We need a six-wheeled pipe inspection crawler with a camera, for sewer contractors who have to find cracks and bad joints in pipes nobody can enter. Plan on 100 a year. It must run in round pipes from 400 to 2,000 mm, with enough light for the big ones, and between 500 and 900 mm the camera has to sit on the pipe's centreline. It goes down a manhole on a line and gets turned round at the bottom. So keep it under 850 mm long and 300 mm wide when packed for the pipe (tether unplugged), and 25 kg, because two people handle it.

It should do at least 25 m/min, climb a 45 degree slope, and stay put there when the power goes. The camera must look at any point of the wall: turn round and round without end, one turn in 15 s, and swing 90 degrees either way in 5 s. Crews want to take the camera off without tools, but a lock left half done mustn't drop it. The driver also needs to see behind when backing out. People will lean on the camera while it's packed down, so allow 100 N on its nose. It works outdoors, wet, IP68 to 10 m of water, from -20 to 55 °C.

It runs on our existing reel: 100 m of tether, 110 V DC, 730 W at most, two wires for data, and a six-pole M20 x 1.5 socket on the crawler. Crews haul stuck machines out by the tether, so take 1,960 N of pull, and not through the plug. We're a normal machine-building firm: milling, turning and assembly in house, with suppliers for sheet work, castings, forgings, mouldings, extrusions, gears, printed parts, plating and circuit boards.

# The design

**What the pipe fixes**

Sizes are in mm; heights count from flat ground under the wheels. In a round pipe the tyres stand on their outer shoulders, about 133 from the middle. That puts the centre of a 500 pipe 217 up (5 + √(250² − 133²)), and that of a 900 pipe 435 up. In a 400 pipe the crown over 94 wide lamps is at about 349. The camera must therefore travel between 217 and 435, and fold below 349.

The pieces add up to an estimated 28.6 kg, not 25, so I size the drives for that. A 45° slope with 137 wheels asks 28.6 × 9.81 × sin 45° × 0.0685 / 2 = 6.8 N m a side.

**Main choices**

| Question | Taken | Alternative | Why it loses |
|---|---|---|---|
| Driving three wheels a side | One motor and a gear train | A motor per wheel | Any wheel may have to pull alone; six 650 g motors weigh 3.9 kg against 1.3 |
| Gears between axles | Three equal idlers | One large idler | At 175 axle pitch and the same axle gears it needs a 131 pitch diameter; the hull is 118 high |
| Wheel worm | 16:1, two starts, with brake | Self-locking 32:1 | At 0.55 efficiency instead of 0.70, the same power gives 6.0 N m at the same speed, short of the slope's 6.8 |
| Raising the camera | Parallelogram arms | Vertical slide | 218 of travel plus overlap needs a long guide through the sealed hull, and a sliding seal in grit |
| Keeping it level | Two passive links | Levelling motor | One more motor, seal and lead |

**Six wheels that pull together**

Each gearmotor gives 0.68 N m at 1,120 rpm. The 16:1 worm makes 0.68 × 16 × 0.70 = 7.6 N m and 70 rpm, or 30 m/min. This worm runs back, so a spring-applied brake closes without power: the slope puts at most 6.8 / 16 = 0.43 N m on its 1 N m.

Module 1.25 gears of 35 teeth have a 43.75 pitch diameter; four centre distances make the 175 axle pitch. If one wheel grips, a mesh carries 7.6 / 0.0219 = 347 N. Contact stress is 475 × √(2 × 347 / (9 × 43.75)) = 630 MPa, which calls for hardened teeth. A sheet cover keeps their grease off the electronics.

Each axle runs in two ball bearings in a screwed cartridge, behind a pressure seal and a V-ring. A 12 square and one M6 screw hold the wheel.

**Arms that reach the centreline**

The arms are 355 long and pivot at 178. From 0.65° to 65.65° above level they carry the camera's axis from 182 to 501.

The carrier with its lamps, at about 3.2 kg, and the 1.8 kg camera load level arms with 5.0 × 9.81 × 0.355 = 17.4 N m. Another 2 kg of arms and links at half span adds 3.5. The lift gearmotor gives 2.4 × 32 × 0.43 = 33 N m through a self-locking worm, whose slow running costs efficiency, and I rate it at 25. Gas springs help by only 2 × 120 N × 0.021 m = 5 N m when folded. A cone clutch slips at 45 N m, which limits what a blow on the raised camera puts into the worm teeth.

The folded linkage is near dead centre: its link lines pass 13.5 from the arm pivots. A 100 N push on the nose, 183 ahead of the pivot, puts 100 × 183 / 13.5 / 2 = 680 N in each link. The links bow 49 off that line to clear the arm hubs; at 16 × 6.35 they see about 130 MPa against 215 for 304. The arms' 16 wide necks see about 90. The arm pins take 680 × 48 = 33 N m where they enter the carrier: about 730 MPa in their 7.7 necks. The links' pins, with 6.4 necks, see over 700 at the carrier (680 × 27 = 18 N m) and about 300 at the deck. All this holds unless the clamped shoulders relieve the necks. That must be worked out before release, or thicker, harder pins fitted.

**A camera that turns behind seals**

Roll is 14 rpm × 18/56 = 27°/s, with a slip ring for endless turning. Tilt is 14 × 18/72 = 21°/s, and the head's lead twists through a hollow trunnion. Both drives are rated 0.8 N m; even the whole camera 20 off its axis would ask 1.8 × 9.81 × 0.02 = 0.35, before seal drag.

A sprung pin locks the camera's spigot. The T-screw blocks the rocker that lifts this pin. It must be backed off 3.5 turns and then pressed with about 38 N, so a slack screw releases nothing. With one hole in the spigot, the pin would only rest on a camera that isn't pushed home, and the camera could slide out. A second hole, 9 nearer the tip, catches it. The plug meets its socket 7.7 short of home and the O-ring seals over the last 2.2, so a camera that sticks at either is caught. Further out nothing but the crew's hands holds it.

**Water, pull and power**

Hull, carrier and camera are separate sealed volumes, filled with air to 1.6–2.0 atmospheres to offset most of the pressure at 10 m. Potted sockets separate them.

The tow eye's M10 stud screws 17 into a 30 thick boss: 1,960 N / 58 mm² = 34 MPa. The tether socket carries no pull.

At 6.6 A the tether's 2.3 Ω drops 15 V. A 600 W converter on the hull floor gives 25 A at 24 V; all loads at their limits take 23.1 A. Downhill energy goes into a 6.8 Ω resistor, 26² / 6.8 = 99 W.

A 10 mm cable hangs in a slack S between the links. The deck's leads have loops, so it can lie beside the open hull while plugged in.

**How the pieces are made**

At 100 a year I cut metal from stock; only the tyre gets a mould.

| Pieces | Material | Process and what it asks |
|---|---|---|
| Hull, side plates, deck | 6061-T6 | Milled; cutter radii in every pocket |
| Worm housings | 6061-T6 | Milled, seats bored |
| Cartridges, lift flanges, lids | 6061-T6 | Turned; pilot and bearing seat in one chucking |
| Axles | Stainless 420 | Turned; seal track hardened and ground |
| Axle gears, idlers | 42CrMo4 | Hobbed, hardened |
| Hubs; tyres | 6061-T6; natural rubber | Turned and milled; moulded, bonded on |
| Arms, links, spring brackets, camera lock's rocker | 304, 6.35 plate | Laser-cut; bush seats reamed |
| Arm hubs | 7075-T6 | Milled, square broached |
| Lift shaft, pins, studs, T-screw, window retainer | Stainless 303 | Turned |
| Carrier, lamp pods, camera shells | 6061-T6 | Milled; the camera's head is turned first |
| Camera spindle; neck | 7075-T6; 6061-T6 | Turned |
| Camera gears; pinions and trunnions | Brass C360; stainless 303 | Turned; teeth hobbed |
| Tray, gear covers | 5052-H32 | Laser-cut |

Motors, worm sets, bearings, seals, gas springs, zoom block, lamps and rear camera are bought. Circuit boards are FR4.

**Building and servicing it**

1. Build axles and trains on the side plates; turn, grease and cover them.
2. Fill the worm housings, then fit rear-wall parts, converter, drive housing and electronics tray to the hull. Close its sides.
3. Build the lift into the deck and close the hull.
4. Add arms, carrier and gas springs.
5. Fill and leak-test; fit wheels and camera.

Wheels come off with one screw each. The trains are regreased yearly.

**Check against the brief**

| Target | Verdict |
|---|---|
| 400 pipe | Met for the structure: 274 high folded, about 75 below the crown at the lamps; the cable's loop is to be tested |
| Centred from 500 to 900 | Met: 182–501 reach against 217–435 |
| Light and view to 2,000 | To be tested; 28 W of LEDs, with the camera about half a metre below centre |
| 850 × 300 | Met: 737 with the tow eye, 272 over the wheel screws |
| Down a manhole on a line | Two studs on the deck's sides take the hook. With the weight doubled for jerks, 281 N at 40 out puts 66 MPa in their shanks, but 440 in the 6.4 necks if the shoulders aren't clamped: a tightening torque or thicker necks must be settled; how level it hangs is to be tested |
| 25 kg | Missed: estimated 28.6. Before release 3.6 must come out of hull, deck, side plates, carrier and lamp pods; their stiffness, and the walls for 10 m, then need working out again |
| 25 m/min | Met: 30 on flat ground, 28 on the tyres' shoulders in a small pipe |
| Climb 45° | Missed on wet concrete: the tyres need a friction coefficient of 1.0, and rubber gives about 0.7 there. Treads with carbide grit must be tried before release, and may scratch linings. The drive is to be tested too: 0.8 N m a side is left for gears, seals and tether |
| Hold 45° without power | Brakes suffice; grip is missed on wet concrete, as in the climb, and to be tested elsewhere |
| Camera speeds | 13.3 s a turn and 4.3 s for 90° by the gearing; seal drag, above all in the cold, is to be measured against the 0.45 N m left |
| Camera off by hand, safe when slack | Met from 9 short of home; missed before that, where a lanyard from carrier to camera must be added |
| View behind | Met by the rear camera |
| 100 N on the folded nose | Links and arms bear it, at 130 of 215 MPa; the necks of the arms' and links' pins are still to be worked out; the head may swing aside first, as its motor's clutch slips |
| 1,960 N pull | Met; eye rated 300 kg |
| 110 V, 730 W | 110 × 6.6 = 726 W covers all loads at their limits only if the converter is 89% efficient (554 of 626 W); its maker must confirm that, or the motors' current limit comes down. The six-pole M20 × 1.5 socket and two-wire link are drawn; the buyer must give the reel's data format |
| IP68 to 10 m, -20 to 55 °C | To be tested |

I accept some weak spots. Ground clearance is 8 on flat ground. A 200 N push on the folded nose would bend the links, at about 260 MPa. The lift's worm wheel with clutch is no catalogue item, so a gear maker must make it to order. In a 400 pipe the camera sits 28 above centre.

The model doesn't yet have the changes named above: it still lacks the 3.6 kg saving, the carbide grit in the treads and the camera's lanyard.

design.py (build123d, millimetres) builds the pieces and their assembly, and ends with product, the parts list, where each made piece names the folder of its shop programs. Its other words: bodies: what moves as one, the first standing still; joins: how the copies of a body hold; joints: a tree, each at 0 in the pose drawn; stops: copies that meet at the end of a range; loops: pins that close a linkage; couples: gears, screws, belts and cables; followers: pushed along until they touch; rolls: how it runs on the floor; springs: their two ends; cables: drawn only; order: each copy with the way it comes from, and how far; show: about six seconds of the product at work; along: threaded on before the wire is fixed; yearly: how many are made in a year; spec: the ratings, loads, sizes and flows of such a product; drives: what moves each axis; tools: tool points with their payload; tolerances: datums, sizes and fits that matter, by piece. Part 1 of 4:

FILE: design.py
"""Six-wheel pipe inspection crawler with a parallelogram lift, four lamps and a roll-and-tilt camera."""
import math
from functools import cache

from build123d import *


# x forward, y left, z up; the origin lies on the floor under the middle axle. Outlines are (u, v, corner radius).
SIDES = (-1, 1)  # right, left
CUT = Mode.SUBTRACT
PITCH = {2: 0.4, 2.5: 0.45, 3: 0.5, 4: 0.7, 5: 0.8, 6: 1, 8: 1.25, 10: 1.5, 12: 1, 16: 1.5, 20: 1.5, 26: 1}  # ISO 261; fine from M12
TAP_DRILL = {2: 1.6, 2.5: 2.05, 3: 2.5, 4: 3.3, 5: 4.2, 6: 5, 8: 6.8, 10: 8.5, 12: 11, 16: 14.5, 20: 18.5}
CLEAR = {2: 2.4, 2.5: 2.9, 3: 3.4, 4: 4.5, 5: 5.5, 6: 6.6}  # ISO 273 medium
GROOVE = {1.5: (2.1, 1.15), 2: (2.7, 1.5)}  # O-ring cord: groove width, depth (ISO 3601-2, static)
EDGE_BREAK = 0.3  # edges that a hand meets are broken by so much, in the tumbler or in the program, and drawn sharp
SCREW_SEAL = {3: (5.5, 0.75), 4: (6.6, 0.75)}  # seat of a 1 mm O-ring round a screw that lies inside a seal

# Wheels and gear trains. Along an axle, a station is its distance from the middle plane.
WHEEL_D, AXLE_PITCH = 137, 175
AXLE_Z = WHEEL_D / 2
AXLES = (-AXLE_PITCH, 0, AXLE_PITCH)
MODULE, TEETH, BACKLASH = 1.25, 35, 0.1
IDLERS = [x + k * MODULE * TEETH for x in AXLES[:2] for k in (1, 2, 3)]
GEAR_Y = (70, 79)
AXLE_D, SQUARE, SQUARE_HOLE, AXLE_END, SQUARE_FROM = 15, 12, 12.04, 128, 119.5
AXLE_BEARINGS, AXLE_SEAL, IDLER_BEARING = (83, 100), 111, 71
KEY_W, KEY_FLOOR, KEYWAY_TO, GEAR_KEY, GEAR_KEY_L, WHEEL_KEY_L = 5, 4.5, 9.8, 76, 10, 28  # DIN 6885 A
CARTRIDGE_PILOT, CARTRIDGE_PCD, CARTRIDGE_RING = 38, 48, 57
HUB_FACE, HUB_D, RIM_D, HUB_SEAT = 135, 105, 100, 130
HUB_SLOTS, HUB_SLOT_R, HUB_SLOT, RIM_BACK = 5, 19, (9, 5), 103
HUB_FLUTE, FLUTE_FLOOR = [(11.5, -6.5, 3.3), (42, -6.5, 3.3), (42, 6.5, 3.3), (11.5, 6.5, 3.3)], 131.6  # a shallow flute runs out from each slot
HUB = [(3.3, 119.5), (13.5, 119.5), (14, 120), (14, 129), (47, 129), (47, RIM_BACK), (RIM_D / 2 - 0.5, RIM_BACK), (RIM_D / 2, RIM_BACK + 0.5), (RIM_D / 2, 131.5), (HUB_D / 2, 131.5),
       (HUB_D / 2, HUB_FACE - 1), (HUB_D / 2 - 1, HUB_FACE), (49.5, HUB_FACE), (45, 132.3, 7), (11, HUB_FACE), (7, HUB_FACE), (7, HUB_SEAT), (3.3, HUB_SEAT)]
TYRE_CROWN, TREADS, TREAD_GAP = 111, 32, 4.5
TYRE = [(RIM_D / 2 + 0.05, RIM_BACK - 2), (63.5, RIM_BACK - 2, 3), (AXLE_Z, TYRE_CROWN - 3, 8), (AXLE_Z, TYRE_CROWN + 6, 25), (63.5, 134, 3), (HUB_D / 2 + 0.1, 134), (HUB_D / 2 + 0.1, 131.5), (RIM_D / 2 + 0.05, 131.5)]
TREAD = [(55.5, 95), (62.5, TYRE_CROWN), (56.5, 136), (72, 136), (72, 95)]

# Worm sets of 33 centre distance: a ground worm under a throated bronze wheel on a hollow shaft, in a closed case
WORM_MODULE, WHEEL_TEETH, WORM_D, WORM_BACKLASH, HOB_OVERSIZE = 1.5, 32, 18, 0.2, 5
DRIVE_STARTS, LIFT_STARTS = 2, 1  # 9.5 degrees of lead run back and need the motors' brakes; the lift's 4.8 degrees lock
WORM_PITCH, WORM_OFFSET = math.pi * WORM_MODULE, (WORM_MODULE * WHEEL_TEETH + WORM_D) / 2
WORM_HALF, WORM_JOURNAL, WORM_END, WORM_SHIM = 15, 23, 31, 0.5
WORM_FIT, WHEEL_FIT = 12.01, 25.01  # journals, k6
ANVIL_WAY, END_CAP_T = 22, 4  # the press's anvil reaches the rear bearing's inner ring through the case's back; a cap then keeps the grease in
WHEEL_OUT, WHEEL_BOSS, WHEEL_HALF, WHEEL_SHOULDER, WHEEL_END, WHEEL_SQUARE = 53, 28.5, 7, 12, 19, 12.2  # the last lets the drive axle float 0.12 each way in its wheel
# The lift's wheel sits on a cone of its hub. A disc spring presses it on with 3.6 kN: 0.1 x 3.6 kN x (18 / sin 10 + 20) = 45 N m, at which it slips
CONE_R, CONE_ANGLE, CLUTCH_D, CLUTCH_WASHER, CLUTCH_SPRING, CLUTCH_NUT, WHEEL_SHIM = 18, 10, 26, (45, 0.8), (44, 2, 0.4), (34, 3.4), 0.5  # washer and nut: outside, thickness; the spring also its dish
CASE_HALF, CASE_Z, CASE_BACK, WHEEL_ROOM, ROOM_HALF, CASE_LIP, LID_T = 35, (-51, 30), 21, 55, 11, 33, 3
LID, LID_SCREWS = [(u * 30, v * 30, 15) for u, v in ((-1, -1), (1, -1), (1, 1), (-1, 1))], [(u * 22.5, v * 22.5) for u in SIDES for v in SIDES]
MOTOR_FLANGE, MOTOR_HOLES = 18, [(u * 14.5, v * 14.5) for u in SIDES for v in SIDES]
DRIVE_MOTOR_STACK, LIFT_MOTOR_STACK = ((35, 30), (34, 72), (35, 25), (30, 14)), ((32, 42), (30, 48), (26, 10))  # diameter and length of gearhead, motor, brake, encoder
DRIVE_Y, DRIVE_EARS, LIFT_EARS, EAR, EAR_X, EAR_HALF, CABLE_WAY = CASE_BACK, 56, 45, (41, 49), 7, 12, 24
DOWEL_D, DOWEL_L, DOWEL_SEAT = 4, 12, 3.97  # each housing stands on two dowels, one in a hole and one in a slot of its ears
DRIVE_DOWELS, LIFT_DOWELS = ([(0, s * (ears - 0.5)) for s in SIDES] for ears in (DRIVE_EARS, LIFT_EARS))

# Hull and side plates
HULL_HALF, PLATE_OUT, HULL_TOP, HULL_BOTTOM, HULL_REAR, NOSE = 77, 86, 126, 8, -247, 257
HULL = [(HULL_REAR, HULL_TOP), (HULL_REAR, HULL_BOTTOM, 25), (205, HULL_BOTTOM, 60), (NOSE, 28, 3), (NOSE, 47, 4), (205, HULL_TOP, 25)]
RIBS = [-142.5 + k * AXLE_PITCH / 2 for k in range(4)]
SIDE_SCREWS = [(x, z) for x in RIBS for z in (19, 116)] + [(-229, 116), (-229, 27), (198, 113), (216, 29)]
SIDE_DOWELS = {s: [(x + 5 * s, 117) for x in (-185, 65)] for s in SIDES}  # a hole and a slot in each plate
FLOOR, RIB_TOP, CEILING, BAY_REAR, GEAR_BAY_Y, SEAL_LAND = 17, 31, 103, -235, 66.5, 3
# The floor rises over each screw in a wave, so that the side O-ring bends nowhere tighter than five cords
BAY_FLOOR = [(BAY_REAR, CEILING, 10), (BAY_REAR, 50, 10), (-205, FLOOR, 10), *[p for x in RIBS for p in ((x - 20, FLOOR, 10), (x, RIB_TOP, 13), (x + 20, FLOOR, 10))], (196, FLOOR, 10)]
BAY = [*BAY_FLOOR, (212, 51, 10), (115.5, 68, 8), (92, CEILING, 10)]
BAY_STEP, BAY_STEP_Y = [*BAY_FLOOR, (216, 60, 10), (105, 81, 10), (92, CEILING, 10)], 58  # under the scoop's bevels
GEAR_BAY = [*BAY_FLOOR, (216, 60, 10), (198, CEILING, 12)]
GEAR_COVER_T, GEAR_COVER_GAP = 1.21, 0.5  # a sheet on the idlers' pins shuts each gear bay off from the electronics
HATCH = [(-228, -60, 10), (68, -60, 10), (68, 60, 10), (-228, 60, 10)]
LEDGE_Y, LEDGE_HALF = 51.5, 14
WELL_REAR, SUMP, SUMP_FLOOR = -216, [(-214, -44, 10), (0, -44, 10), (0, 44, 10), (-214, 44, 10)], 13  # the floor is levelled under the hatch, and sunk under the motors
EARTH, EARTH_SEAT, EARTH_WASHER_T, LUG_T = (-222.5, 0), 66, 0.5, 0.8
# A boss on the rear wall takes the tow eye's blind thread, and carries the earth lug
TOW_BOSS_HALF, TOW_THREAD = 14, 17
BAY_MIDDLE = [BAY[0], (BAY_REAR, EARTH_SEAT, 10), (WELL_REAR - 1, EARTH_SEAT, 1), (WELL_REAR - 1, 30.2, 10), *BAY[2:]]
RESISTOR, RESISTOR_BODY, RESISTOR_PINS = (-100, 52), (-5.5, 15.5, 8, 5), (29.5, 5.08)  # the braking resistor's screw; its back, front, half width and height; its pins' ends
SCOOP_AT, SCOOP_SLOPE, SCOOP_LENGTH, SCOOP_HALF, SCOOP_BEVEL = (255, 0, 50), 10, 156, 63.5, 18
TETHER, REAR_CAMERA_Z, TOW_Z, HULL_VALVE = (-40, 72), 104, 46, (40, 72)  # the tow eye swivels all round, 11 clear of a tether plug of 28
PLATE_PAD, PLATE_SKIN, SIDE_SEAT, CARTRIDGE_SEAT = 80, 83, 81, 82.5
SIDE_SEAT_D = 10

# Electronics: the tray stands over the motors, so that every socket lies open under the hatch
TRAY_T, TRAY_X, TRAY_HALF, TRAY_POST, BOARD_T, STANDOFF = 3.04, (-137, 46), 55, 40, 1.6, 8
TRAY_SCREWS = [(x, s * 50) for x in (-128, -8) for s in SIDES]
MAIN_BOARD, MAIN_BOARD_X = (130, 90), -70
MAIN_HOLES = [(u * 60, v * 40) for u in SIDES for v in SIDES]
MAIN_PLUGS = {"supply": (58, 0), "right motor": (33, -26), "left motor": (33, 26), "lift motor": (28, 0), "right encoder": (12, -40), "left encoder": (12, 40),
              "lift encoder": (-8, 40), "potentiometer": (-8, -40), "lift cable": (-36, -39), "link": (-36, 39), "right brake": (28, -40), "left brake": (28, 40), "braking resistor": (-8, 29)}
CONVERTER_X, CONVERTER, MODEM_X, MODEM = 37, (61, 117, 12), 25, (36, 61, 13)  # the converter, a full brick, lies on the floor and is cooled by the hull
MODULE_HOLES = {size: [(u * (size[0] / 2 - 5.1), v * (size[1] / 2 - 5.1)) for u in SIDES for v in SIDES] for size in (CONVERTER, MODEM)}
CONVERTER_SCREWS, MODEM_SCREWS = ([(x + u, v) for u, v in MODULE_HOLES[size]] for x, size in ((CONVERTER_X, CONVERTER), (MODEM_X, MODEM)))

# Deck
FLANGE_TOP, DECK_FRONT, HOOD_HALF, SHOULDER_HALF, HOOD_FRONT, HOOD_EDGE, SHOULDER_EDGE = 136, 91, 54, 78, 69, 4, 3
FLANGE = [(HULL_REAR, -PLATE_OUT, 6), (DECK_FRONT, -PLATE_OUT, 6), (DECK_FRONT, PLATE_OUT, 6), (HULL_REAR, PLATE_OUT, 6)]
TOWER_TOP, TOWER_FOOT = (-78, 216), (-44, 176)
HOOD = [(-205, HULL_TOP + 2), (HOOD_FRONT, HULL_TOP + 2), (HOOD_FRONT, 164, 8), (40, TOWER_FOOT[1], 60), (*TOWER_FOOT, 10), (*TOWER_TOP, 14), (-162, TOWER_TOP[1], 10), (-180, 190, 10), (-205, 188, 6)]
SHOULDER = [(-229, HULL_TOP + 2), (-70, HULL_TOP + 2), (-70, FLANGE_TOP), (-92, FLANGE_TOP, 40), (-192, 170, 15), (-217, 170, 10), (-229, 153, 25)]
DECK_SCREWS = [(x, s * 70) for x in (-239, -79, 1, 81) for s in SIDES] + [(x, s * 24) for x in (-239, 81) for s in SIDES]
SHOULDER_SCREWS, SHOULDER_SEAT = [(-163, s * 71.5) for s in SIDES], 156  # a straight key passes behind the link's foot and outside the link
DECK_ROOMS = [(-218, 62, 36, 157), (-198, 40, 39, 171), (-178, -60, 36, 184), (-140, -60, 39, 184), (-158, -71, 36, 200), (-140, -71, 39, 200), (-140, -78, 39, 206), (-132, -82, 39, 210),
              (-198, -135, 49, 181), (-218, -165, 58, 156), (-222, -135, 58, 146), (-150, -122, 49, 152), (-92, -30, 49, 152), (-48, 36, 49, 170),
              (-224, 64, 58, 131)]  # x from, x to, half width, ceiling
DECK_ROOM_R = 8.5
GRIP = (51, 143)  # studs for the lowering hook
GLAND_Y, GLAND_DOWN, GLAND_DEPTH = -30, 27, 24
TOWER_SLOPE = math.degrees(math.atan2(TOWER_TOP[1] - TOWER_FOOT[1], TOWER_FOOT[0] - TOWER_TOP[0]))
GLAND_PLANE = Plane(Location((TOWER_TOP[0], GLAND_Y, TOWER_TOP[1]), (0, TOWER_SLOPE, 0)) * Pos(GLAND_DOWN, 0, 0))

# Lift: a parallelogram of two main arms and two rear links
LIFT, ARM_SPAN, LINK_OFFSET = (-107, 178), (190, 300), (-46, 13)
ARM_TOP = (LIFT[0] + ARM_SPAN[0], LIFT[1] + ARM_SPAN[1])
LINK_FOOT, LINK_TOP = [(x + LINK_OFFSET[0], z + LINK_OFFSET[1]) for x, z in (LIFT, ARM_TOP)]
LIFT_RANGE = [-8, 57]
STOP_D, STOP_R, STOP_ANGLES, STOP_Y, LUG_HALF = 6, 22, (210, 330), (48, 68), 7.15  # a lug on each arm's hub meets one pin at each end of the range
LUG_ANGLE, HUB_ANGLE, HUB_R, HUB_REACH = (sum(STOP_ANGLES) + sum(LIFT_RANGE)) / 2, 85, 13, 36
HUB_PIN_D, HUB_PIN_R, HUB_SET_SCREW = 6, 27, (5, 6)  # a pin, polished flush, makes hub and arm one; a set screw takes up the square's play
LINK_STOP_D = 14  # the link lands on it if the folded camera is tipped up, 14 degrees short of dead centre
ARM_T, BRACKET_T, ARM_OUT, LINK_IN, HUB_IN, BUSH_D, EYE_R = 6.35, 6.35, 86, 62, 62, 10, 10
ARM_IN = ARM_OUT - ARM_T
ARM = [(-120, 160, 11), (-96, 160, 12), (-73, 288, 350), (9, 391, 15), (21, 396, 5), (21, 408, 8), (78, 465, 10), (95, 469, 8), (95, 490, 9), (73, 490, 9), (-120, 265, 230)]
LINK = [(-146.5, 193), (-159.5, 255, 100), (-77, 390, 510), (41, 486), (33, 496), (-89, 401, 526), (-177, 258, 116), (-159, 189)]
BRACKET = [(3, 394, 5), (38, 387, 14), (62, 410, 90), (107, 484, 12), (92, 499, 11), (72, 482, 40)]
BRACKET_WINDOW = [(18, 406, 1), (36, 404, 14), (54, 419, 50), (76, 453, 30), (80, 474, 1.5)]
BRACKET_TIE, BRACKET_HOLE, BRACKET_HOLE_D, GAS_TOP, GAS_FOOT = (12, 399.5), (90, 488), 3, (28, 398), (-61, 162)
GAS_Y = (HOOD_HALF + ARM_OUT) / 2
GAS_LENGTH = math.dist(GAS_TOP, GAS_FOOT)
LIFT_PILOT, LIFT_MOUTH, LIFT_PCD, LIFT_BEARING, LIFT_FLANGE_OUT, PIN_THREAD = 34, 0.8, 44, 43, 60, 12

# Carrier and lamps: x as on the crawler, z from the camera's axis
AXIS_Z = ARM_TOP[1]
BLOCK_X, BLOCK_HALF, BLOCK_H = (30, 93), 38, 42
BOX_REAR, BOX_STEP, BOX_HALF, BOX_Z, BOX_LOW_TOP, COVER_T = -38, -25, 33, (-55, 23), 13, 6
CARRIER_ROOM = [(-28, -50, 8), (28, -50, 8), (28, 8, 8), (-28, 8, 8)]
WIRE_ROOM = [(-21, -9, 8), (21, -9, 8), (21, 8, 8), (-21, 8, 8)]
ROOM_FLOOR, ROOM_MOUTH, SOCKET_WALL, RECESS = 25, 0.8, (42, 45.5), (62, 3)
COVER_RELIEF, ROOM_LEAD = -27.5, 0.6  # the room is wider as far as the cover's screws, so that the O-ring passes their holes untouched
# The spigot's O-ring passes lock hole and keyway in the wider guide, and seals over its last 2.2 mm: 2.2 cm3 of air go into 8 cm3, and push back with 30 N
SOCKET_D, GUIDE_D, GUIDE_END = 36, 38, 66
CAMERA_KEY, KEY_REACH = (5, 10), 22  # a pin under the spigot runs in a keyway before the plug meets its socket
PLUG_FLANGE, PLUG_SCREWS = (33.5, 2.5), [(0, -12), (0, 13)]  # plug and socket each go on one way only
SIDE_SLOT, VENT, COVER_SCREWS, COVER_GROOVE, COVER_GLAND_Z = (55, 74, 20, 10), (16, -23), [(-31, -1), (-31, -41)], -24, -4
# The camera's lock: a spring holds a pin down in the spigot. The T-screw rides in the tail of a rocker that can lift the pin, and blocks it while it is tight.
# To free the camera, the screw is backed off to its clip and then pressed with 38 N; slack or lost, it frees nothing.
# A second hole, nearer the spigot's tip, catches a camera that isn't pushed home.
LOCK_X, T_BAR, T_STEM = -16, (40, 12, 13), 12.5  # the bar's length, width and height
LOCK_PIN_X, LOCK_CATCH_X, LOCK_PIN, LOCK_PIN_HEAD, LOCK_HOLE, LOCK_GUIDE = 80, 71, (6, 20), (10, 2), (6.3, 6), 6.1  # ISO 2341
LOCK_W, LOCK_T, LOCK_FLOOR, LOCK_SWING, T_TRAVEL, LOCK_PLAY = 14, 6.35, 27, 6, 3.5, 0.2  # the rocker's nose lies on the floor, and swings by so many degrees
LOCK_PIVOT, LOCK_PIVOT_D, LOCK_LUGS, LOCK_SPRING_SEAT = (14, LOCK_FLOOR + LOCK_T / 2), 3, (8, 12, 35), (8.5, 12)  # the lugs' rear, half width and top
LAMP_Y, LAMP_Z, LAMP_D, POD_HALF, POD_H, BEZEL_T = 21, 67, 30, 47, 25, 11
WINDOW_X, LAMP_BACK, GLASS_D, GLASS_T, GLASS_RING = BLOCK_X[1] + 5, 87.5, 40, 3, 33  # each glass lies on the pod's own face, over an O-ring
POD_FACE = [(-POD_HALF, LAMP_Z - POD_H, 4), (POD_HALF, LAMP_Z - POD_H, 4), (POD_HALF, LAMP_Z + POD_H, 4), (-POD_HALF, LAMP_Z + POD_H, 4)]
POD_BARREL = [(-BLOCK_HALF, BLOCK_H), (BLOCK_HALF, BLOCK_H), (BLOCK_HALF, 48, 6), (46, 56, 16), (46, 91, 24), (-46, 91, 24), (-46, 56, 16), (-BLOCK_HALF, 48, 6)]
POD_FLAT = {"upper": 79, "lower": 68}
POD_SCREWS, POD_SEAT, POD_WIRES = [(73, s * 33) for s in SIDES], 82, [(38, s * 15) for s in SIDES]
POD_WIRE_D, POD_WIRE_RING, POD_ROOM = 8, 9, (17, 22, 34)  # the holes pass a lamp's plug; the room's y, diameter and floor
LAMP_SCREWS = [(u * 42, LAMP_Z + v * 20) for u in SIDES for v in SIDES]
LAMPS = [(s * LAMP_Y, LAMP_Z) for s in SIDES]
POD_BOSS = [(u * 41.4, LAMP_Z + v * 20.4, 20.3) for u, v in ((-1, -1), (1, -1), (1, 1), (-1, 1))]
LAMP_BOARD, LAMP_BOARD_Z, LAMP_HOLES, SPACER = (50, 34), -29.5, [(s * 18, -9) for s in SIDES], 5
BOARD_LEDGE = LAMP_BOARD_Z + LAMP_BOARD[1] / 2 - 2  # it backs the board under its row of plugs
LAMP_PLUGS = {"lift cable": (0, -12), "camera": (0, 12), "upper left lamp": (-13.1, 12), "lower left lamp": (-20.1, 12), "upper right lamp": (13.1, 12), "lower right lamp": (20.1, 12)}

CAMERA_REAR, CAMERA_L, HEAD_D, HEAD_HALF, HEAD_RING = SOCKET_WALL[1] + PLUG_FLANGE[1], 218, 76, 27, (82, 250)
CAMERA_FRONT = CAMERA_REAR + CAMERA_L
NECK_D, NECK_X, NECK_PCD, NECK_RING = 56, (91, 120), 44, 51
BODY_REAR, FORK_X, FORK_HALF, BODY_HALF, CHEEK_T, TILT_X, HEAD_SWING = 119, 162, 27.5, 39, 4, 214.5, 49.5
BODY = [(BODY_REAR, -35, 3), (158, -35, 80), (240.5, -20, 22), (240.5, 20, 22), (158, 35, 80), (BODY_REAR, 35, 3)]
GEAR_ROOM = [(125, -20.5, 7.5), (153, -20.5, 5), (163, -29, 5), (234, -15.8, 18), (234, 15.8, 18), (163, 29, 5), (153, 20.5, 5), (125, 20.5, 7.5)]
BODY_ROOM, GEAR_FLOOR, MOTOR_WALL = [(128, -20.5, 7.5), (158, -20.5, 7.5), (158, 20.5, 7.5), (128, 20.5, 7.5)], 35.5, -27
HOOK_X, HOOK_LIP, HOOK_Y, HOOK_HALF = 238.6, 1.3, (34, 36), 6  # a hook holds the nose of each cheek down on its O-ring
CHEEK_SCREWS = [(x, s * 27.5) for x in (125.5, 148.5) for s in SIDES]
FINE, PINION, TILT_IDLER, TILT_GEAR, ROLL_GEAR, FINE_BACKLASH = 0.5, 18, 98, 72, 56, 0.05  # module and teeth
CAP_X, CAP_D = TILT_X - FINE * (TILT_IDLER + TILT_GEAR) / 2, 56
TILT_MOTOR_X, ROLL_MOTOR_Y = CAP_X - FINE * (TILT_IDLER + PINION) / 2, FINE * (ROLL_GEAR + PINION) / 2
MICRO_D, MICRO_EARS, MICRO_SEAT, TILT_BORE, TILT_RECESS, TILT_FLANGE = 12, 9, 3.6, 18.01, 21, 0.8  # bearing F6701 slides in on its trunnion
TILT_LIP, SLEEVE_D = (15, 0.8), 11  # the tilt seal's shoulder; the slip ring's plug passes the sleeve's hole
TILT_MAGNET_D, TILT_SENSOR_W, TILT_SENSOR_GAP = 25, 5, 0.5  # the magnet's rim stands out past the bearing's steel flange
TILT_SENSOR_Z = (TILT_MAGNET_D + TILT_SENSOR_W) / 2 + TILT_SENSOR_GAP
ROLL_BEARINGS, ROLL_TEETH_X, TILT_TEETH_Y, BODY_VALVE_X = (97.5, 108.7), (116.5, 119.5), (35.7, 38.7), 140
# The camera's board lies with its chips inward, so that all five sockets face the left cheek; the leads come up through its two notched corners
CAMERA_BOARD, CAMERA_BOARD_Y, CAMERA_NOTCH, CAMERA_HOLES = (28, 39), 27, 8, [(0, s * 15.5) for s in SIDES]
CAMERA_PLUGS = {"slip ring": (-6, 9.3), "roll motor": (7, -9.3), "tilt motor": (-6, -9.3), "tilt sensor": (7.4, 12.5), "head": (10, 0)}
HEAD_FRONT, HEAD_FLOOR, ZOOM_LUGS = CAMERA_FRONT - 5, 180, [(0, s * 23) for s in SIDES]
HEAD_ROOM = [(21, -17, 7.5), (21, 17, 7.5), (11, 33, 7.5), (-11, 33, 7.5), (-21, 17, 7.5), (-21, -17, 7.5), (-11, -33, 7.5), (11, -33, 7.5)]
BEZEL_SCREWS = [(u * 24.2, v * 23) for u in SIDES for v in SIDES]
FILL_LEDS, FILL_LED = [(u * 7.5, v * 27) for u in SIDES for v in SIDES], (9, 4.5)
RETAINER_D, RETAINER_T, RETAINER_BORE, RETAINER_PCD = 45, 2.5, 27, 37
WINDOW_D, WINDOW_T, WINDOW_RING, BEZEL_BACK = 31, 2, 26, HEAD_FRONT - 5  # window and fill LEDs go in from the front: water presses them on to their seats
WINDOW_SEAT = CAMERA_FRONT - RETAINER_T - WINDOW_T


# ---------------------------------------------------------------- sketches and features

def outline(points):
    """A closed wire through corners (u, v) or (u, v, radius)."""
    corners = []
    for before, here, after in zip(points[-1:] + points[:-1], points, points[1:] + points[:1]):
        p, radius = Vector(*here[:2]), here[2] if len(here) > 2 else 0
        a, b = (Vector(*before[:2]) - p).normalized(), (Vector(*after[:2]) - p).normalized()
        half = math.radians(a.get_angle(b)) / 2
        run = radius / math.tan(half)
        corners.append((p + a * run, p + (a + b).normalized() * (radius / math.sin(half) - radius), p + b * run) if radius else (p, None, p))
    edges = []
    for (start, middle, end), following in zip(corners, corners[1:] + corners[:1]):
        edges += [Edge.make_three_point_arc(start, middle, end)] if middle is not None else []
        edges.append(Edge.make_line(end, following[0]))
    return Wire(edges)


def grown(points, by):
    """The corners of a counter-clockwise outline, moved outward."""
    moved = []
    for before, here, after in zip(points[-1:] + points[:-1], points, points[1:] + points[:1]):
        a, b = (Vector(*here[:2]) - Vector(*before[:2])).normalized(), (Vector(*after[:2]) - Vector(*here[:2])).normalized()
        p = Vector(*here[:2]) + Vector(a.Y + b.Y, -a.X - b.X) * (by / (1 + a.dot(b)))
        moved.append((p.X, p.Y, here[2] + math.copysign(1, a.cross(b).Z) * by))
    return moved


def box(u0, u1, v0, v1, radius=0):
    return [(u0, v0, radius), (u1, v0, radius), (u1, v1, radius), (u0, v1, radius)]


def circle_of(count, diameter, start=0, at=(0, 0)):
    return [(at[0] + diameter / 2 * math.cos(a), at[1] + diameter / 2 * math.sin(a)) for a in (math.radians(start + 360 * k / count) for k in range(count))]


def on(axis, at):
    """The sketch plane across an axis: (y, z) across X, (x, z) across Y, (x, y) across Z."""
    return {"X": Plane.YZ.offset(at), "Y": Plane.XZ.offset(-at), "Z": Plane.XY.offset(at)}[axis]


def way(axis, sign=1):
    return Vector(*(sign * (axis == name) for name in "XYZ"))


def disc(diameter, at=(0, 0)):
    return Pos(*at) * Face(Wire.make_circle(diameter / 2))


def prism(sketch, axis, start, end, mode=Mode.ADD):
    """Extrudes a face or a list of corners from one station to another."""
    face = Face(outline(sketch)) if isinstance(sketch, list) else sketch
    return extrude(on(axis, start) * face, abs(end - start), dir=way(axis, math.copysign(1, end - start)), mode=mode)


def turned(profile, mode=Mode.ADD, axis="Z"):
    """Revolves corners (radius, station)."""
    plane = Plane.XZ if axis == "Z" else Plane((0, 0, 0), (0, 1, 0), (0, 0, -1))
    return revolve(plane * Face(outline(profile)), Axis((0, 0, 0), way(axis)), mode=mode)


def stepped(*steps, bore=0, lead=0.5, mouth=0):
    """The profile of a shaft from (diameter, from, to) steps; lead and mouth: the chamfers of its ends and of its bore."""
    points = [p for d, a, b in steps for p in ((d / 2, a), (d / 2, b))]
    points = [p for p in points if points.count(p) == 1]
    (r0, z0), (r1, z1) = points[0], points[-1]
    ends = ([(r0 - lead, z0), (r0, z0 + lead)], [(r1, z1 - lead), (r1 - lead, z1)]) if lead else ([(r0, z0)], [(r1, z1)])
    return [(bore / 2 + mouth, z0), *ends[0], *points[1:-1], *ends[1], (bore / 2 + mouth, z1), *[(bore / 2, z1 - mouth), (bore / 2, z0 + mouth)] * bool(mouth)]


def tapped(d, screw):
    """The steps of a blind tapped hole that takes so much screw."""
    thread = math.ceil(2 * (screw + 1.5 * PITCH[d])) / 2
    return (d, thread), (TAP_DRILL[d], thread + math.ceil(3 * PITCH[d] + 0.2) / 2)


def holes(axis, start, sign, points, *steps, sunk=0):
    """Holes from a face, in steps of (diameter, depth from the face); sunk: the diameter of a 90 degree countersink."""
    profile, top = [(0, 0)], 0
    for d, depth in steps:
        profile += [(sunk / 2, 0), (d / 2, (sunk - d) / 2)] if sunk and not top else [(d / 2, top)]
        profile, top = profile + [(d / 2, depth)], depth
    tool = Solid.revolve(Plane.XZ * Face(outline(profile + [(0, top)])), 360, Axis.Z)
    add([Plane(on(axis, start).from_local_coords(p), z_dir=way(axis, sign)) * tool for p in points], mode=CUT)


def seal_groove(path, cord, axis, face, sign):
    """The groove for an O-ring that follows path, or lies on a circle if path is (bore, centre)."""
    width, depth = GROOVE[cord]
    edge = (lambda by: outline(grown(path, by))) if isinstance(path, list) else (lambda by: disc(path[0] + cord + 2 * by, path[1]).outer_wire())
    prism(Face(edge(width / 2), [edge(-width / 2)]), axis, face, face + sign * depth, CUT)


def half_tooth(module, teeth, backlash, radius):
    """The angle of half a 20 degree involute tooth at a radius."""
    pitch = module * teeth / 2
    involute = lambda r: math.tan(a := math.acos(min(pitch * math.cos(math.radians(20)) / r, 1))) - a
    return math.pi / 2 / teeth - backlash / 2 / pitch + involute(pitch) - involute(radius)


def toothed(module, teeth, backlash):
    """An involute gear's face, with a tooth on +X."""
    pitch = module * teeth / 2
    root, tip = pitch - 1.25 * module, pitch + module
    half = lambda r: half_tooth(module, teeth, backlash, r)
    at = lambda r, a: Vector(r * math.cos(a), r * math.sin(a))
    edges, step = [], 2 * math.pi / teeth
    for a in (k * step for k in range(teeth)):
        edges += [Edge.make_three_point_arc(*(at(r, a - half(r)) for r in (root, pitch, tip))), Edge.make_line(at(tip, a - half(tip)), at(tip, a + half(tip))),
                  Edge.make_three_point_arc(*(at(r, a + half(r)) for r in (tip, pitch, root))), Edge.make_line(at(root, a + half(root)), at(root, a + step - half(root)))]
    return Face(Wire(edges))


def tip_d(module, teeth):
    return module * (teeth + 2)


def keyway(start, end):
    prism(box(0, KEYWAY_TO, -KEY_W / 2, KEY_W / 2), "Z", start, end, CUT)


def key_slot(station, length):
    return box(-KEY_W / 2, KEY_W / 2, station - length / 2 - 0.1, station + length / 2 + 0.1, KEY_W / 2 - 0.01)


def key_seat(station, length):
    prism(key_slot(station, length), "X", KEY_FLOOR, AXLE_D, CUT)


def flats(across, start, end, both=True):
    """Two flats on a shaft, or four that make a square."""
    for u, v in ((1, 0), (0, 1), (-1, 0), (0, -1))[::1 if both else 2]:
        prism(Rot(0, 0, math.degrees(math.atan2(v, u))) * Face(outline(box(across / 2, 20, -20, 20))), "Z", start, end, CUT)


def square_hole(radius=0):
    return box(-SQUARE_HOLE / 2, SQUARE_HOLE / 2, -SQUARE_HOLE / 2, SQUARE_HOLE / 2, radius)


def rim(part, axis, end):
    """The outer edges of a piece's first (0) or last (-1) face along an axis."""
    return part.faces().filter_by(Axis((0, 0, 0), way(axis))).sort_by(Axis((0, 0, 0), way(axis)))[end].outer_wire().edges()


def plain(profile):
    with BuildPart() as piece:
        turned(profile)
    return piece.part


# ---------------------------------------------------------------- hull

SCOOP_PLANE = Plane(Location(SCOOP_AT, (0, SCOOP_SLOPE, 0)))
FLOOR_TAP, EARTH_TAP, TOW_TAP = tapped(3, 4), tapped(4, 7.2), tapped(10, TOW_THREAD)


def make_scoop():
    """The trough in the nose that takes the folded lamps."""
    with BuildPart() as scoop:
        prism(box(-SCOOP_LENGTH, 60, -SCOOP_HALF, SCOOP_HALF, 30), "Z", 0, 100)
        chamfer(rim(scoop.part, "Z", 0), SCOOP_BEVEL)
        fillet([e for e in scoop.edges() if e.bounding_box().size.Z < 0.01 and e.center().Z < SCOOP_BEVEL + 1], 7)
    return SCOOP_PLANE * scoop.part


def make_hull():
    scoop = make_scoop()
    with BuildPart() as hull:
        prism(HULL, "Y", -HULL_HALF, HULL_HALF)
        add(scoop, mode=CUT)
        prism(BAY_MIDDLE, "Y", -TOW_BOSS_HALF, TOW_BOSS_HALF, CUT)
        for s in SIDES:
            prism(BAY, "Y", s * TOW_BOSS_HALF, s * HULL_HALF, CUT)
            prism(BAY_STEP, "Y", s * BAY_STEP_Y, s * GEAR_BAY_Y, CUT)
            prism(GEAR_BAY, "Y", s * GEAR_BAY_Y, s * HULL_HALF, CUT)
            seal_groove(grown(GEAR_BAY, SEAL_LAND), 2, "Y", s * HULL_HALF, -s)
            holes("Y", s * HULL_HALF, -s, SIDE_SCREWS, *tapped(5, 8))
            holes("Y", s * HULL_HALF, -s, SIDE_DOWELS[s], (4, 7), (3.8, 8))
        # The hatch, with a ledge on each side for the drive housing
        ledge_top, (x0, y0, r), (x1, y1, _) = AXLE_Z + EAR[0], HATCH[0], HATCH[2]
        ledge = [(AXLES[0] - LEDGE_HALF - 9, y0, r), (AXLES[0] - LEDGE_HALF, -LEDGE_Y, 3), (AXLES[0] + LEDGE_HALF, -LEDGE_Y, 3), (AXLES[0] + LEDGE_HALF + 9, y0, r)]
        well = [HATCH[0], *ledge, *HATCH[1:3], *[(x, -y, c) for x, y, c in ledge[::-1]], HATCH[3]]
        prism(HATCH, "Z", ledge_top, HULL_TOP, CUT)
        prism(well, "Z", EARTH_SEAT, ledge_top, CUT)
        holes("Z", ledge_top, -1, [(AXLES[0] + u * EAR_X, s * DRIVE_EARS) for u in SIDES for s in SIDES], (4, ledge_top - CEILING))
        holes("Z", ledge_top, -1, [(AXLES[0] + x, y) for x, y in DRIVE_DOWELS], (DOWEL_SEAT, ledge_top - CEILING))
        seal_groove(grown(HATCH, SEAL_LAND + 0.5), 2, "Z", HULL_TOP, -1)
        holes("Z", HULL_TOP, -1, DECK_SCREWS + SHOULDER_SCREWS, *tapped(5, 11))
        prism([(max(x, WELL_REAR), y, c) for x, y, c in well], "Z", FLOOR, EARTH_SEAT, CUT)
        prism(SUMP, "Z", SUMP_FLOOR, FLOOR, CUT)
        holes("Z", FLOOR, -1, [*TRAY_SCREWS, *CONVERTER_SCREWS, RESISTOR], *FLOOR_TAP)
        holes("Z", EARTH_SEAT, -1, [EARTH], *EARTH_TAP)
        # Rear wall: tether socket, rear camera, tow eye, fill valve
        holes("X", HULL_REAR, 1, [TETHER, (0, REAR_CAMERA_Z)], (20, 25))
        holes("X", HULL_REAR, 1, [(0, TOW_Z)], *TOW_TAP)
        holes("X", HULL_REAR, 1, [HULL_VALVE], (6, 16))
    return hull.part


def dowel_slot(s):
    x, z = SIDE_DOWELS[s][1]
    return box(x - 3, x + 3, z - 2.02, z + 2.02, 2)


def make_side_plate(s):
    with BuildPart() as plate:
        prism(HULL, "Y", s * HULL_HALF, s * PLATE_OUT)
        chamfer(rim(plate.part, "Y", -(s > 0)), 1.5)
        with BuildSketch(mode=Mode.PRIVATE) as relief:
            add(Face(outline(GEAR_BAY)))
            with Locations([(x, AXLE_Z) for x in IDLERS]):
                Circle(6.5, mode=CUT)
        prism(relief.face(), "Y", s * HULL_HALF, s * PLATE_PAD, CUT)
        for z0, z1 in ((RIB_TOP - 1, AXLE_Z - 8), (AXLE_Z + 8, CEILING - 2)):
            for x in AXLES[:2]:
                prism(box(x + 31, x + AXLE_PITCH - 31, z0, z1, 8), "Y", s * PLATE_PAD, s * PLATE_SKIN, CUT)
        holes("Y", s * HULL_HALF, s, [(x, AXLE_Z) for x in IDLERS], (8, 6.5), (7.8, 7.2))
        holes("Y", s * HULL_HALF, s, SIDE_DOWELS[s][:1], (4.02, 6), (3.8, 6.8))
        prism(dowel_slot(s), "Y", s * HULL_HALF, s * (HULL_HALF + 6), CUT)
        holes("Y", s * PLATE_OUT, -s, SIDE_SCREWS, (SIDE_SEAT_D, PLATE_OUT - SIDE_SEAT), (CLEAR[5], 9))
        for x in AXLES:
            holes("Y", s * PLATE_PAD, s, [(x, AXLE_Z)], (CARTRIDGE_PILOT, 6))
            holes("Y", s * PLATE_PAD, s, circle_of(4, CARTRIDGE_PCD, 45, (x, AXLE_Z)), (8, CARTRIDGE_SEAT - PLATE_PAD), (CLEAR[4], 6))
            seal_groove((CARTRIDGE_RING, (x, AXLE_Z)), 2, "Y", s * PLATE_OUT, -s)
    return plate.part


def make_right_plate():
    return make_side_plate(-1)


def make_left_plate():
    return make_side_plate(1)


TRAY = box(*TRAY_X, -TRAY_HALF, TRAY_HALF, 5)
TRAY_TAPS = [(MAIN_BOARD_X + u, v) for u, v in MAIN_HOLES] + MODEM_SCREWS
TRAY_WINDOW = box(MAIN_BOARD_X - 50, MAIN_BOARD_X + 50, -32, 32, 8)


def make_tray():
    with BuildPart() as tray:
        prism(TRAY, "Z", 0, TRAY_T)
        prism(TRAY_WINDOW, "Z", 0, TRAY_T, CUT)
        holes("Z", TRAY_T, -1, TRAY_SCREWS, (CLEAR[3], TRAY_T))
        holes("Z", TRAY_T, -1, TRAY_TAPS, (3, TRAY_T))
    return tray.part


GEAR_COVER, GEAR_COVER_HOLES = grown(BAY_STEP, -GEAR_COVER_GAP), [(AXLE_D + 2 * GEAR_COVER_GAP, (AXLES[0], AXLE_Z)), *((CLEAR[3], (x, AXLE_Z)) for x in IDLERS)]


def make_gear_cover():
    with BuildPart() as cover:
        prism(GEAR_COVER, "Z", 0, GEAR_COVER_T)
        for d, at in GEAR_COVER_HOLES:
            holes("Z", GEAR_COVER_T, -1, [at], (d, GEAR_COVER_T))
    return cover.part


def board_edge(size, radius, notch=0):
    """notch: two corners are cut off by so much, for leads to pass."""
    x, y = size[0] / 2, size[1] / 2
    corners = box(-x, x, -y, y, radius)
    return [(-x, notch - y, 1), (notch - x, -y, 1), (x - notch, -y, 1), (x, notch - y, 1), *corners[2:]] if notch else corners


MAIN_EDGE, LAMP_EDGE, CAMERA_EDGE = board_edge(MAIN_BOARD, 3), board_edge(LAMP_BOARD, 6), board_edge(CAMERA_BOARD, 7, CAMERA_NOTCH)


def make_board(edge, mounts, hole):
    with BuildPart() as board:
        prism(edge, "Z", 0, BOARD_T)
        holes("Z", BOARD_T, -1, mounts, (hole, BOARD_T))
    return board.part


def make_main_board():
    return make_board(MAIN_EDGE, MAIN_HOLES, 3.2)


def make_lamp_board():
    return make_board(LAMP_EDGE, LAMP_HOLES, 3.2)


def make_camera_board():
    return make_board(CAMERA_EDGE, CAMERA_HOLES, 2.7)


# ---------------------------------------------------------------- wheel drives

CLIP_GROOVE = 1.1  # DIN 471, 15 mm shaft
# Journals are ground or turned to k5 and drawn at their nominal size
AXLE_SEAT, IDLER_SEAT, WHEEL_SEAT, WORM_SEAT = 32.01, 21.99, 37.01, 28.01  # the outer rings of 6002, 6805 and 7001 stand still, and slide into H7 seats; that of 6900 turns, and is pressed in
SEAL_LIP, CARTRIDGE_NOSE = 23.5, AXLE_SEAL + 7  # the shoulder that a 15 x 26 seal is pressed to
CARTRIDGE = [(16.5, PLATE_PAD), (CARTRIDGE_PILOT / 2 - 0.52, PLATE_PAD), (CARTRIDGE_PILOT / 2 - 0.02, PLATE_PAD + 0.5), (CARTRIDGE_PILOT / 2 - 0.02, PLATE_OUT), (32.5, PLATE_OUT), (32.5, 96), (31.5, 97),
             (20, 97), (20, CARTRIDGE_NOSE - 1), (19, CARTRIDGE_NOSE), (13.5, CARTRIDGE_NOSE), (13, CARTRIDGE_NOSE - 0.5), (13, AXLE_SEAL), (SEAL_LIP / 2, AXLE_SEAL),
             (SEAL_LIP / 2, AXLE_BEARINGS[1] + 9), (AXLE_SEAT / 2, AXLE_BEARINGS[1] + 9), (AXLE_SEAT / 2, AXLE_BEARINGS[0]), (16.85, AXLE_BEARINGS[0]),
             (16.85, AXLE_BEARINGS[0] - 1.3), (AXLE_SEAT / 2, AXLE_BEARINGS[0] - 1.3), (AXLE_SEAT / 2, PLATE_PAD + 0.5)]


def make_cartridge():
    with BuildPart() as cartridge:
        turned(CARTRIDGE)
        holes("Z", PLATE_OUT, 1, circle_of(4, CARTRIDGE_PCD, 45), *tapped(4, 6.4))
    return cartridge.part


AXLE_START, DRIVE_SQUARE_TO = GEAR_Y[0] - 2.5, DRIVE_Y + WHEEL_END + 4
# V-ring VA-28, 7.5 wide when free: its body is set flush with the end of the hub's boss, and its lip presses on the cartridge and keeps grit from the seal
V_RING_FITTED, V_RING_BODY = 6, 4.5
V_RING_BACK = CARTRIDGE_NOSE + V_RING_FITTED
V_RING_FRONT = V_RING_BACK - V_RING_BODY
V_RING = [(13.5, V_RING_BACK), (13.5, V_RING_FRONT - 0.5), (17, CARTRIDGE_NOSE), (18, CARTRIDGE_NOSE), (15.5, V_RING_FRONT), (18, V_RING_FRONT), (17.5, V_RING_BACK)]


def axle_profile(start):
    return stepped((AXLE_D, start, GEAR_Y[0] - CLIP_GROOVE), (14.3, GEAR_Y[0] - CLIP_GROOVE, GEAR_Y[0]), (AXLE_D, GEAR_Y[0], AXLE_BEARINGS[0] + 9),
                   (19, AXLE_BEARINGS[0] + 9, AXLE_BEARINGS[1]), (AXLE_D, AXLE_BEARINGS[1], AXLE_END))


def make_stub_axle(start):
    flat = SQUARE / 2 - 0.02
    ramp = Solid.extrude(on("Y", -AXLE_D) * Face(outline([(flat, SQUARE_FROM), (flat + 2, SQUARE_FROM - 2), (flat + 2, SQUARE_FROM)])), (0, 2 * AXLE_D, 0))
    with BuildPart() as axle:
        turned(axle_profile(start))
        flats(2 * flat, SQUARE_FROM, AXLE_END)
        with PolarLocations(0, 4):  # the seal's lips climb these from the flats
            add(ramp, mode=CUT)
        if start < DRIVE_SQUARE_TO:
            flats(2 * flat, start, DRIVE_SQUARE_TO)
        key_seat(GEAR_KEY, GEAR_KEY_L)
        holes("Z", AXLE_END, -1, [(0, 0)], *tapped(6, 10))
    return axle.part


def make_axle():
    return make_stub_axle(AXLE_START)


def make_drive_axle():
    return make_stub_axle(DRIVE_Y)


GEAR_BORE = AXLE_D + 0.02
AXLE_GEAR = stepped((tip_d(MODULE, TEETH), *GEAR_Y), (19.5, GEAR_Y[1], AXLE_BEARINGS[0]), bore=GEAR_BORE, lead=0, mouth=0.4)
IDLER = [(11.5, GEAR_Y[0]), (tip_d(MODULE, TEETH) / 2, GEAR_Y[0]), (tip_d(MODULE, TEETH) / 2, GEAR_Y[1]), (9.5, GEAR_Y[1]), (9.5, HULL_HALF), (IDLER_SEAT / 2, HULL_HALF), (IDLER_SEAT / 2, GEAR_Y[0] + 0.5)]
IDLER_PIN, IDLER_TAP = stepped((13, GEAR_BAY_Y, IDLER_BEARING), (10, IDLER_BEARING, HULL_HALF), (8.04, HULL_HALF, HULL_HALF + 6)), tapped(3, 6 - GEAR_COVER_T)


def make_gear(profile, module, teeth, backlash, span, keyed=None):
    with BuildPart() as gear:
        turned(profile)
        prism(Face(Wire.make_circle(tip_d(module, teeth)), [toothed(module, teeth, backlash).outer_wire()]), "Z", *span, CUT)
        if keyed:
            keyway(*keyed)
    return gear.part


def make_axle_gear():
    return make_gear(AXLE_GEAR, MODULE, TEETH, BACKLASH, GEAR_Y, (GEAR_Y[0], AXLE_BEARINGS[0]))


def make_idler():
    return make_gear(IDLER, MODULE, TEETH, BACKLASH, GEAR_Y)


def make_idler_pin():
    with BuildPart() as pin:
        turned(IDLER_PIN)
        holes("Z", GEAR_BAY_Y, 1, [(0, 0)], *IDLER_TAP)
    return pin.part


def case_outline(corner):
    return [(-CASE_HALF, CASE_Z[0], 2), (CASE_HALF, CASE_Z[0], 2), (CASE_HALF, CASE_Z[1], corner), (-CASE_HALF, CASE_Z[1], corner)]


def worm_rooms(y, s):
    """The bores of one worm set, whose wheel lies at y and goes in from side s."""
    face = y + s * WHEEL_END
    holes("Y", face, -s, [(0, 0)], (WHEEL_ROOM, WHEEL_END + ROOM_HALF), sunk=WHEEL_ROOM + 1)
    holes("Y", y - s * ROOM_HALF, -s, [(0, 0)], (WHEEL_SEAT, WHEEL_END - ROOM_HALF), (CASE_LIP, CASE_BACK - ROOM_HALF), sunk=WHEEL_SEAT + 1)
    holes("Y", face, -s, LID_SCREWS, *tapped(3, 5))
    holes("X", CASE_HALF, -1, [(y, -WORM_OFFSET)], (WORM_SEAT, CASE_HALF + WORM_END), sunk=WORM_SEAT + 1)
    holes("X", -CASE_HALF, 1, [(y, -WORM_OFFSET)], (ANVIL_WAY, CASE_HALF - WORM_END), sunk=ANVIL_WAY + 1)
    holes("X", CASE_HALF, -1, [(y + u, v - WORM_OFFSET) for u, v in MOTOR_HOLES], *tapped(3, 6))


def ear_slot(dowels):
    x, y = dowels[1]
    return box(x - DOWEL_D / 2 - 0.01, x + DOWEL_D / 2 + 0.01, y - DOWEL_D / 2 - 0.4, y + DOWEL_D / 2 + 0.4, DOWEL_D / 2)


def ear_holes(sign, ears, dowels):
    """The holes for screws and dowels, in ears that lie above (1) or below (-1) the wheel."""
    holes("Z", sign * EAR[1], -sign, [(u * EAR_X, s * ears) for u in SIDES for s in SIDES], (CLEAR[4], EAR[1] - EAR[0]))
    holes("Z", sign * EAR[1], -sign, dowels[:1], (DOWEL_D + 0.02, EAR[1] - EAR[0]))
    prism(ear_slot(dowels), "Z", sign * EAR[0], sign * EAR[1], CUT)


def make_drive_housing():
    """The origin lies on the rear axle, and the motors sit on +X."""
    half = DRIVE_Y + WHEEL_END
    with BuildPart() as housing:
        prism(case_outline(16), "Y", -half, half)
        for s in SIDES:
            prism([(s * y, z) for y, z in ((CABLE_WAY, CASE_Z[1]), (half, CASE_Z[1]), (half, EAR[0]), (DRIVE_EARS + 3.7, EAR[0]), (DRIVE_EARS + 3.7, EAR[1]), (CABLE_WAY, EAR[1]))], "X", -EAR_HALF, EAR_HALF)
            worm_rooms(s * DRIVE_Y, s)
        ear_holes(1, DRIVE_EARS, DRIVE_DOWELS)
    return housing.part


def make_lift_housing():
    with BuildPart() as housing:
        prism(case_outline(25), "Y", -CASE_BACK, WHEEL_END)
        prism(box(-EAR_HALF, EAR_HALF, -EAR[1], -EAR[0]), "Y", -LIFT_EARS - 3.7, LIFT_EARS + 3.7)
        worm_rooms(0, 1)
        ear_holes(-1, LIFT_EARS, LIFT_DOWELS)
    return housing.part

LID_SPIGOT, LID_TOP = (WHEEL_ROOM - 0.03) / 2, WHEEL_END + LID_T
LID_BLANK = [(WHEEL_SEAT / 2 + 0.5, ROOM_HALF), (LID_SPIGOT - 0.5, ROOM_HALF), (LID_SPIGOT, ROOM_HALF + 0.5), (LID_SPIGOT, WHEEL_END), (36.5, WHEEL_END), (36.5, LID_TOP),
             (CASE_LIP / 2, LID_TOP), (CASE_LIP / 2, WHEEL_END), (WHEEL_SEAT / 2, WHEEL_END), (WHEEL_SEAT / 2, ROOM_HALF + 0.5)]


def make_housing_lid():
    with BuildPart() as lid:
        turned(LID_BLANK)
        prism(LID, "Z", ROOM_HALF, LID_TOP, Mode.INTERSECT)
        holes("Z", LID_TOP, -1, LID_SCREWS, (CLEAR[3], LID_T), sunk=6.8)
    return lid.part


def make_hub():
    with BuildPart() as hub:
        turned(HUB)
        prism(square_hole(1.7), "Z", HUB[0][1], AXLE_END, CUT)
        with BuildSketch(Plane.XY.offset(HUB_FACE)):
            with PolarLocations(HUB_SLOT_R, HUB_SLOTS):
                SlotOverall(*HUB_SLOT)
        extrude(amount=-6, mode=CUT)
        with BuildSketch(Plane.XY.offset(FLUTE_FLOOR)):
            with PolarLocations(0, HUB_SLOTS):
                add(Face(outline(HUB_FLUTE)))
        extrude(amount=HUB_FACE - FLUTE_FLOOR, mode=CUT)
    return hub.part


def make_tyre():
    gap = Solid.extrude(on("Y", -TREAD_GAP / 2) * Face(outline(TREAD)), (0, TREAD_GAP, 0))
    with BuildPart() as tyre:
        turned(TYRE)
        with PolarLocations(0, TREADS, 180 / TREADS):
            add(gap, mode=CUT)
    return tyre.part


# ---------------------------------------------------------------- deck and lift

STOP_PINS = [circle_of(1, 2 * STOP_R, angle)[0] for angle in STOP_ANGLES]
LIFT_HOUSING_SEAT = box(LIFT[0] - EAR_HALF - 2, LIFT[0] + EAR_HALF + 2, -51, 51, 4.2)


def make_hump(side, half, edge):
    """The hood or the shoulder, with its side edges rounded."""
    with BuildPart() as hump:
        prism(side, "Y", -half, half)
        fillet([e for end in (0, -1) for e in rim(hump.part, "Y", end) if e.bounding_box().max.Z > FLANGE_TOP - 0.1], edge)
    return hump.part


def make_deck():
    shoulder, hood = make_hump(SHOULDER, SHOULDER_HALF, SHOULDER_EDGE), make_hump(HOOD, HOOD_HALF, HOOD_EDGE)
    with BuildPart() as deck:
        prism(FLANGE, "Z", HULL_TOP, FLANGE_TOP)
        fillet(rim(deck.part, "Z", -1), 3)
        add(shoulder)
        add(hood)
        for x0, x1, half, ceiling in DECK_ROOMS:
            prism(box(x0, x1, -half, half, DECK_ROOM_R), "Z", HULL_TOP, ceiling, CUT)
        prism(LIFT_HOUSING_SEAT, "Z", HULL_TOP, LIFT[1] - EAR[0], CUT)
        holes("Z", LIFT[1] - EAR[0], 1, [(LIFT[0] + u * EAR_X, s * LIFT_EARS) for u in SIDES for s in SIDES], *tapped(4, 8))
        holes("Z", LIFT[1] - EAR[0], 1, [(LIFT[0] + x, y) for x, y in LIFT_DOWELS], (DOWEL_SEAT, DOWEL_L / 2 + 1), (3.8, DOWEL_L / 2 + 2))
        holes("Z", FLANGE_TOP, -1, DECK_SCREWS, (CLEAR[5], FLANGE_TOP - HULL_TOP))
        holes("Z", SHOULDER_SEAT + 10, -1, SHOULDER_SCREWS, (11, 10), (CLEAR[5], SHOULDER_SEAT + 10 - HULL_TOP))
        holes("Y", -HOOD_HALF, 1, [LIFT], (LIFT_PILOT, 2 * HOOD_HALF))
        for s in SIDES:
            holes("Y", s * HOOD_HALF, -s, [LIFT], (LIFT_PILOT, 2), sunk=LIFT_PILOT + 2 * LIFT_MOUTH)
            holes("Y", s * HOOD_HALF, -s, circle_of(6, LIFT_PCD, 0, LIFT), *tapped(4, 6))
            holes("Y", s * HOOD_HALF, -s, [(LIFT[0] + u, LIFT[1] + v) for u, v in STOP_PINS], (STOP_D + 0.03, HOOD_HALF - STOP_Y[0]), (STOP_D - 0.2, HOOD_HALF - STOP_Y[0] + 1))
            holes("Y", s * HOOD_HALF, -s, [LINK_FOOT, GRIP], *tapped(8, PIN_THREAD))
            holes("Y", s * HOOD_HALF, -s, [GAS_FOOT], *tapped(6, 9))
        add(GLAND_PLANE * Solid.make_cylinder(8, GLAND_DEPTH, Plane.XY.offset(-GLAND_DEPTH)), mode=CUT)
    return deck.part


# The left bearing locates the shaft, between collar and circlip; the shaft floats in the right one
FLANGE_IN, LIFT_SEAT, LIFT_SEAL = 31, 27.99, LIFT_FLANGE_OUT - 7  # press seat for bearing 6902
LIFT_FLANGE = [(14.5, FLANGE_IN), (LIFT_PILOT / 2 - 1, FLANGE_IN), (LIFT_PILOT / 2 - 0.02, FLANGE_IN + 1), (LIFT_PILOT / 2 - 0.02, 48), (15.75, 48), (15.75, 50), (LIFT_PILOT / 2 - 0.02, 50), (LIFT_PILOT / 2 - 0.02, HOOD_HALF),
               (28, HOOD_HALF), (28, LIFT_FLANGE_OUT - 0.5), (27.5, LIFT_FLANGE_OUT), (13.5, LIFT_FLANGE_OUT), (13, LIFT_FLANGE_OUT - 0.5), (13, LIFT_SEAL), (SEAL_LIP / 2, LIFT_SEAL), (SEAL_LIP / 2, LIFT_BEARING + 7),
               (LIFT_SEAT / 2, LIFT_BEARING + 7), (LIFT_SEAT / 2, LIFT_BEARING), (14.7, LIFT_BEARING), (14.7, LIFT_BEARING - 1.3), (LIFT_SEAT / 2, LIFT_BEARING - 1.3), (LIFT_SEAT / 2, FLANGE_IN + 0.5)]
SHAFT_END = ARM_OUT - 0.5
WHEEL_STOP = WHEEL_END + WHEEL_SHIM  # a shim on each side sets the wheel over the middle of its worm
LIFT_SHAFT = stepped((AXLE_D, -SHAFT_END, -WHEEL_STOP - CLIP_GROOVE), (14.3, -WHEEL_STOP - CLIP_GROOVE, -WHEEL_STOP), (AXLE_D, -WHEEL_STOP, WHEEL_STOP), (18, WHEEL_STOP, LIFT_BEARING),
                     (AXLE_D, LIFT_BEARING, LIFT_BEARING + 7), (14.3, LIFT_BEARING + 7, LIFT_BEARING + 7 + CLIP_GROOVE), (AXLE_D, LIFT_BEARING + 7 + CLIP_GROOVE, SHAFT_END))
GRIP_STUD = stepped((8, -PIN_THREAD, -2), (6.4, -2, 0), (12, 0, 35), (8, 35, 45), (16, 45, 49))  # the neck stands clear of the deck's flange and the folded arm
LINK_STOP, LINK_STOP_TAP = stepped((LINK_STOP_D, LINK_IN, ARM_IN)), tapped(4, 7.5)
HUB_T, HUB_PIN, ARM_PIN = ARM_IN - HUB_IN, *(circle_of(1, 2 * HUB_PIN_R, HUB_ANGLE, at)[0] for at in ((0, 0), LIFT))


def make_lift_flange():
    with BuildPart() as flange:
        turned(LIFT_FLANGE)
        holes("Z", LIFT_FLANGE_OUT, -1, circle_of(6, LIFT_PCD), (CLEAR[4], LIFT_FLANGE_OUT - HOOD_HALF), sunk=9)
        holes("Z", LIFT_FLANGE_OUT, -1, STOP_PINS, (STOP_D - 0.03, LIFT_FLANGE_OUT - HOOD_HALF))
    return flange.part


def make_lift_shaft():
    with BuildPart() as shaft:
        turned(LIFT_SHAFT)
        key_seat(0, WHEEL_KEY_L)
        for s in SIDES:
            flats(SQUARE - 0.04, s * HUB_IN, s * SHAFT_END)
            holes("Z", s * SHAFT_END, -s, [(0, 0)], *tapped(6, 10))
    return shaft.part


def make_arm_hub():
    """It doubles the arm's foot; its lug is the lift's stop."""
    with BuildPart() as hub:
        with BuildSketch() as shape:
            add(Rot(0, 0, HUB_ANGLE) * Face(outline(box(-HUB_R, HUB_REACH, -HUB_R, HUB_R, HUB_R - 0.1))))
            add(Rot(0, 0, LUG_ANGLE) * Face(outline(box(0, STOP_R + 2, -LUG_HALF, LUG_HALF, 3))))
            roots = circle_of(1, 2 * HUB_R, LUG_ANGLE)[0]
            fillet(shape.vertices().sort_by_distance((*roots, 0))[:2], 6)
        extrude(amount=HUB_T)
        prism(square_hole(), "Z", 0, HUB_T, CUT)
        holes("Z", HUB_T, -1, [HUB_PIN], (HUB_PIN_D - 0.03, HUB_T))
        holes("X", HUB_R + 1, -1, [(0, HUB_T / 2)], (HUB_SET_SCREW[0], HUB_R))
    return hub.part


def make_link_stop():
    with BuildPart() as stop:
        turned(LINK_STOP)
        holes("Z", ARM_IN, -1, [(0, 0)], *LINK_STOP_TAP)
    return stop.part
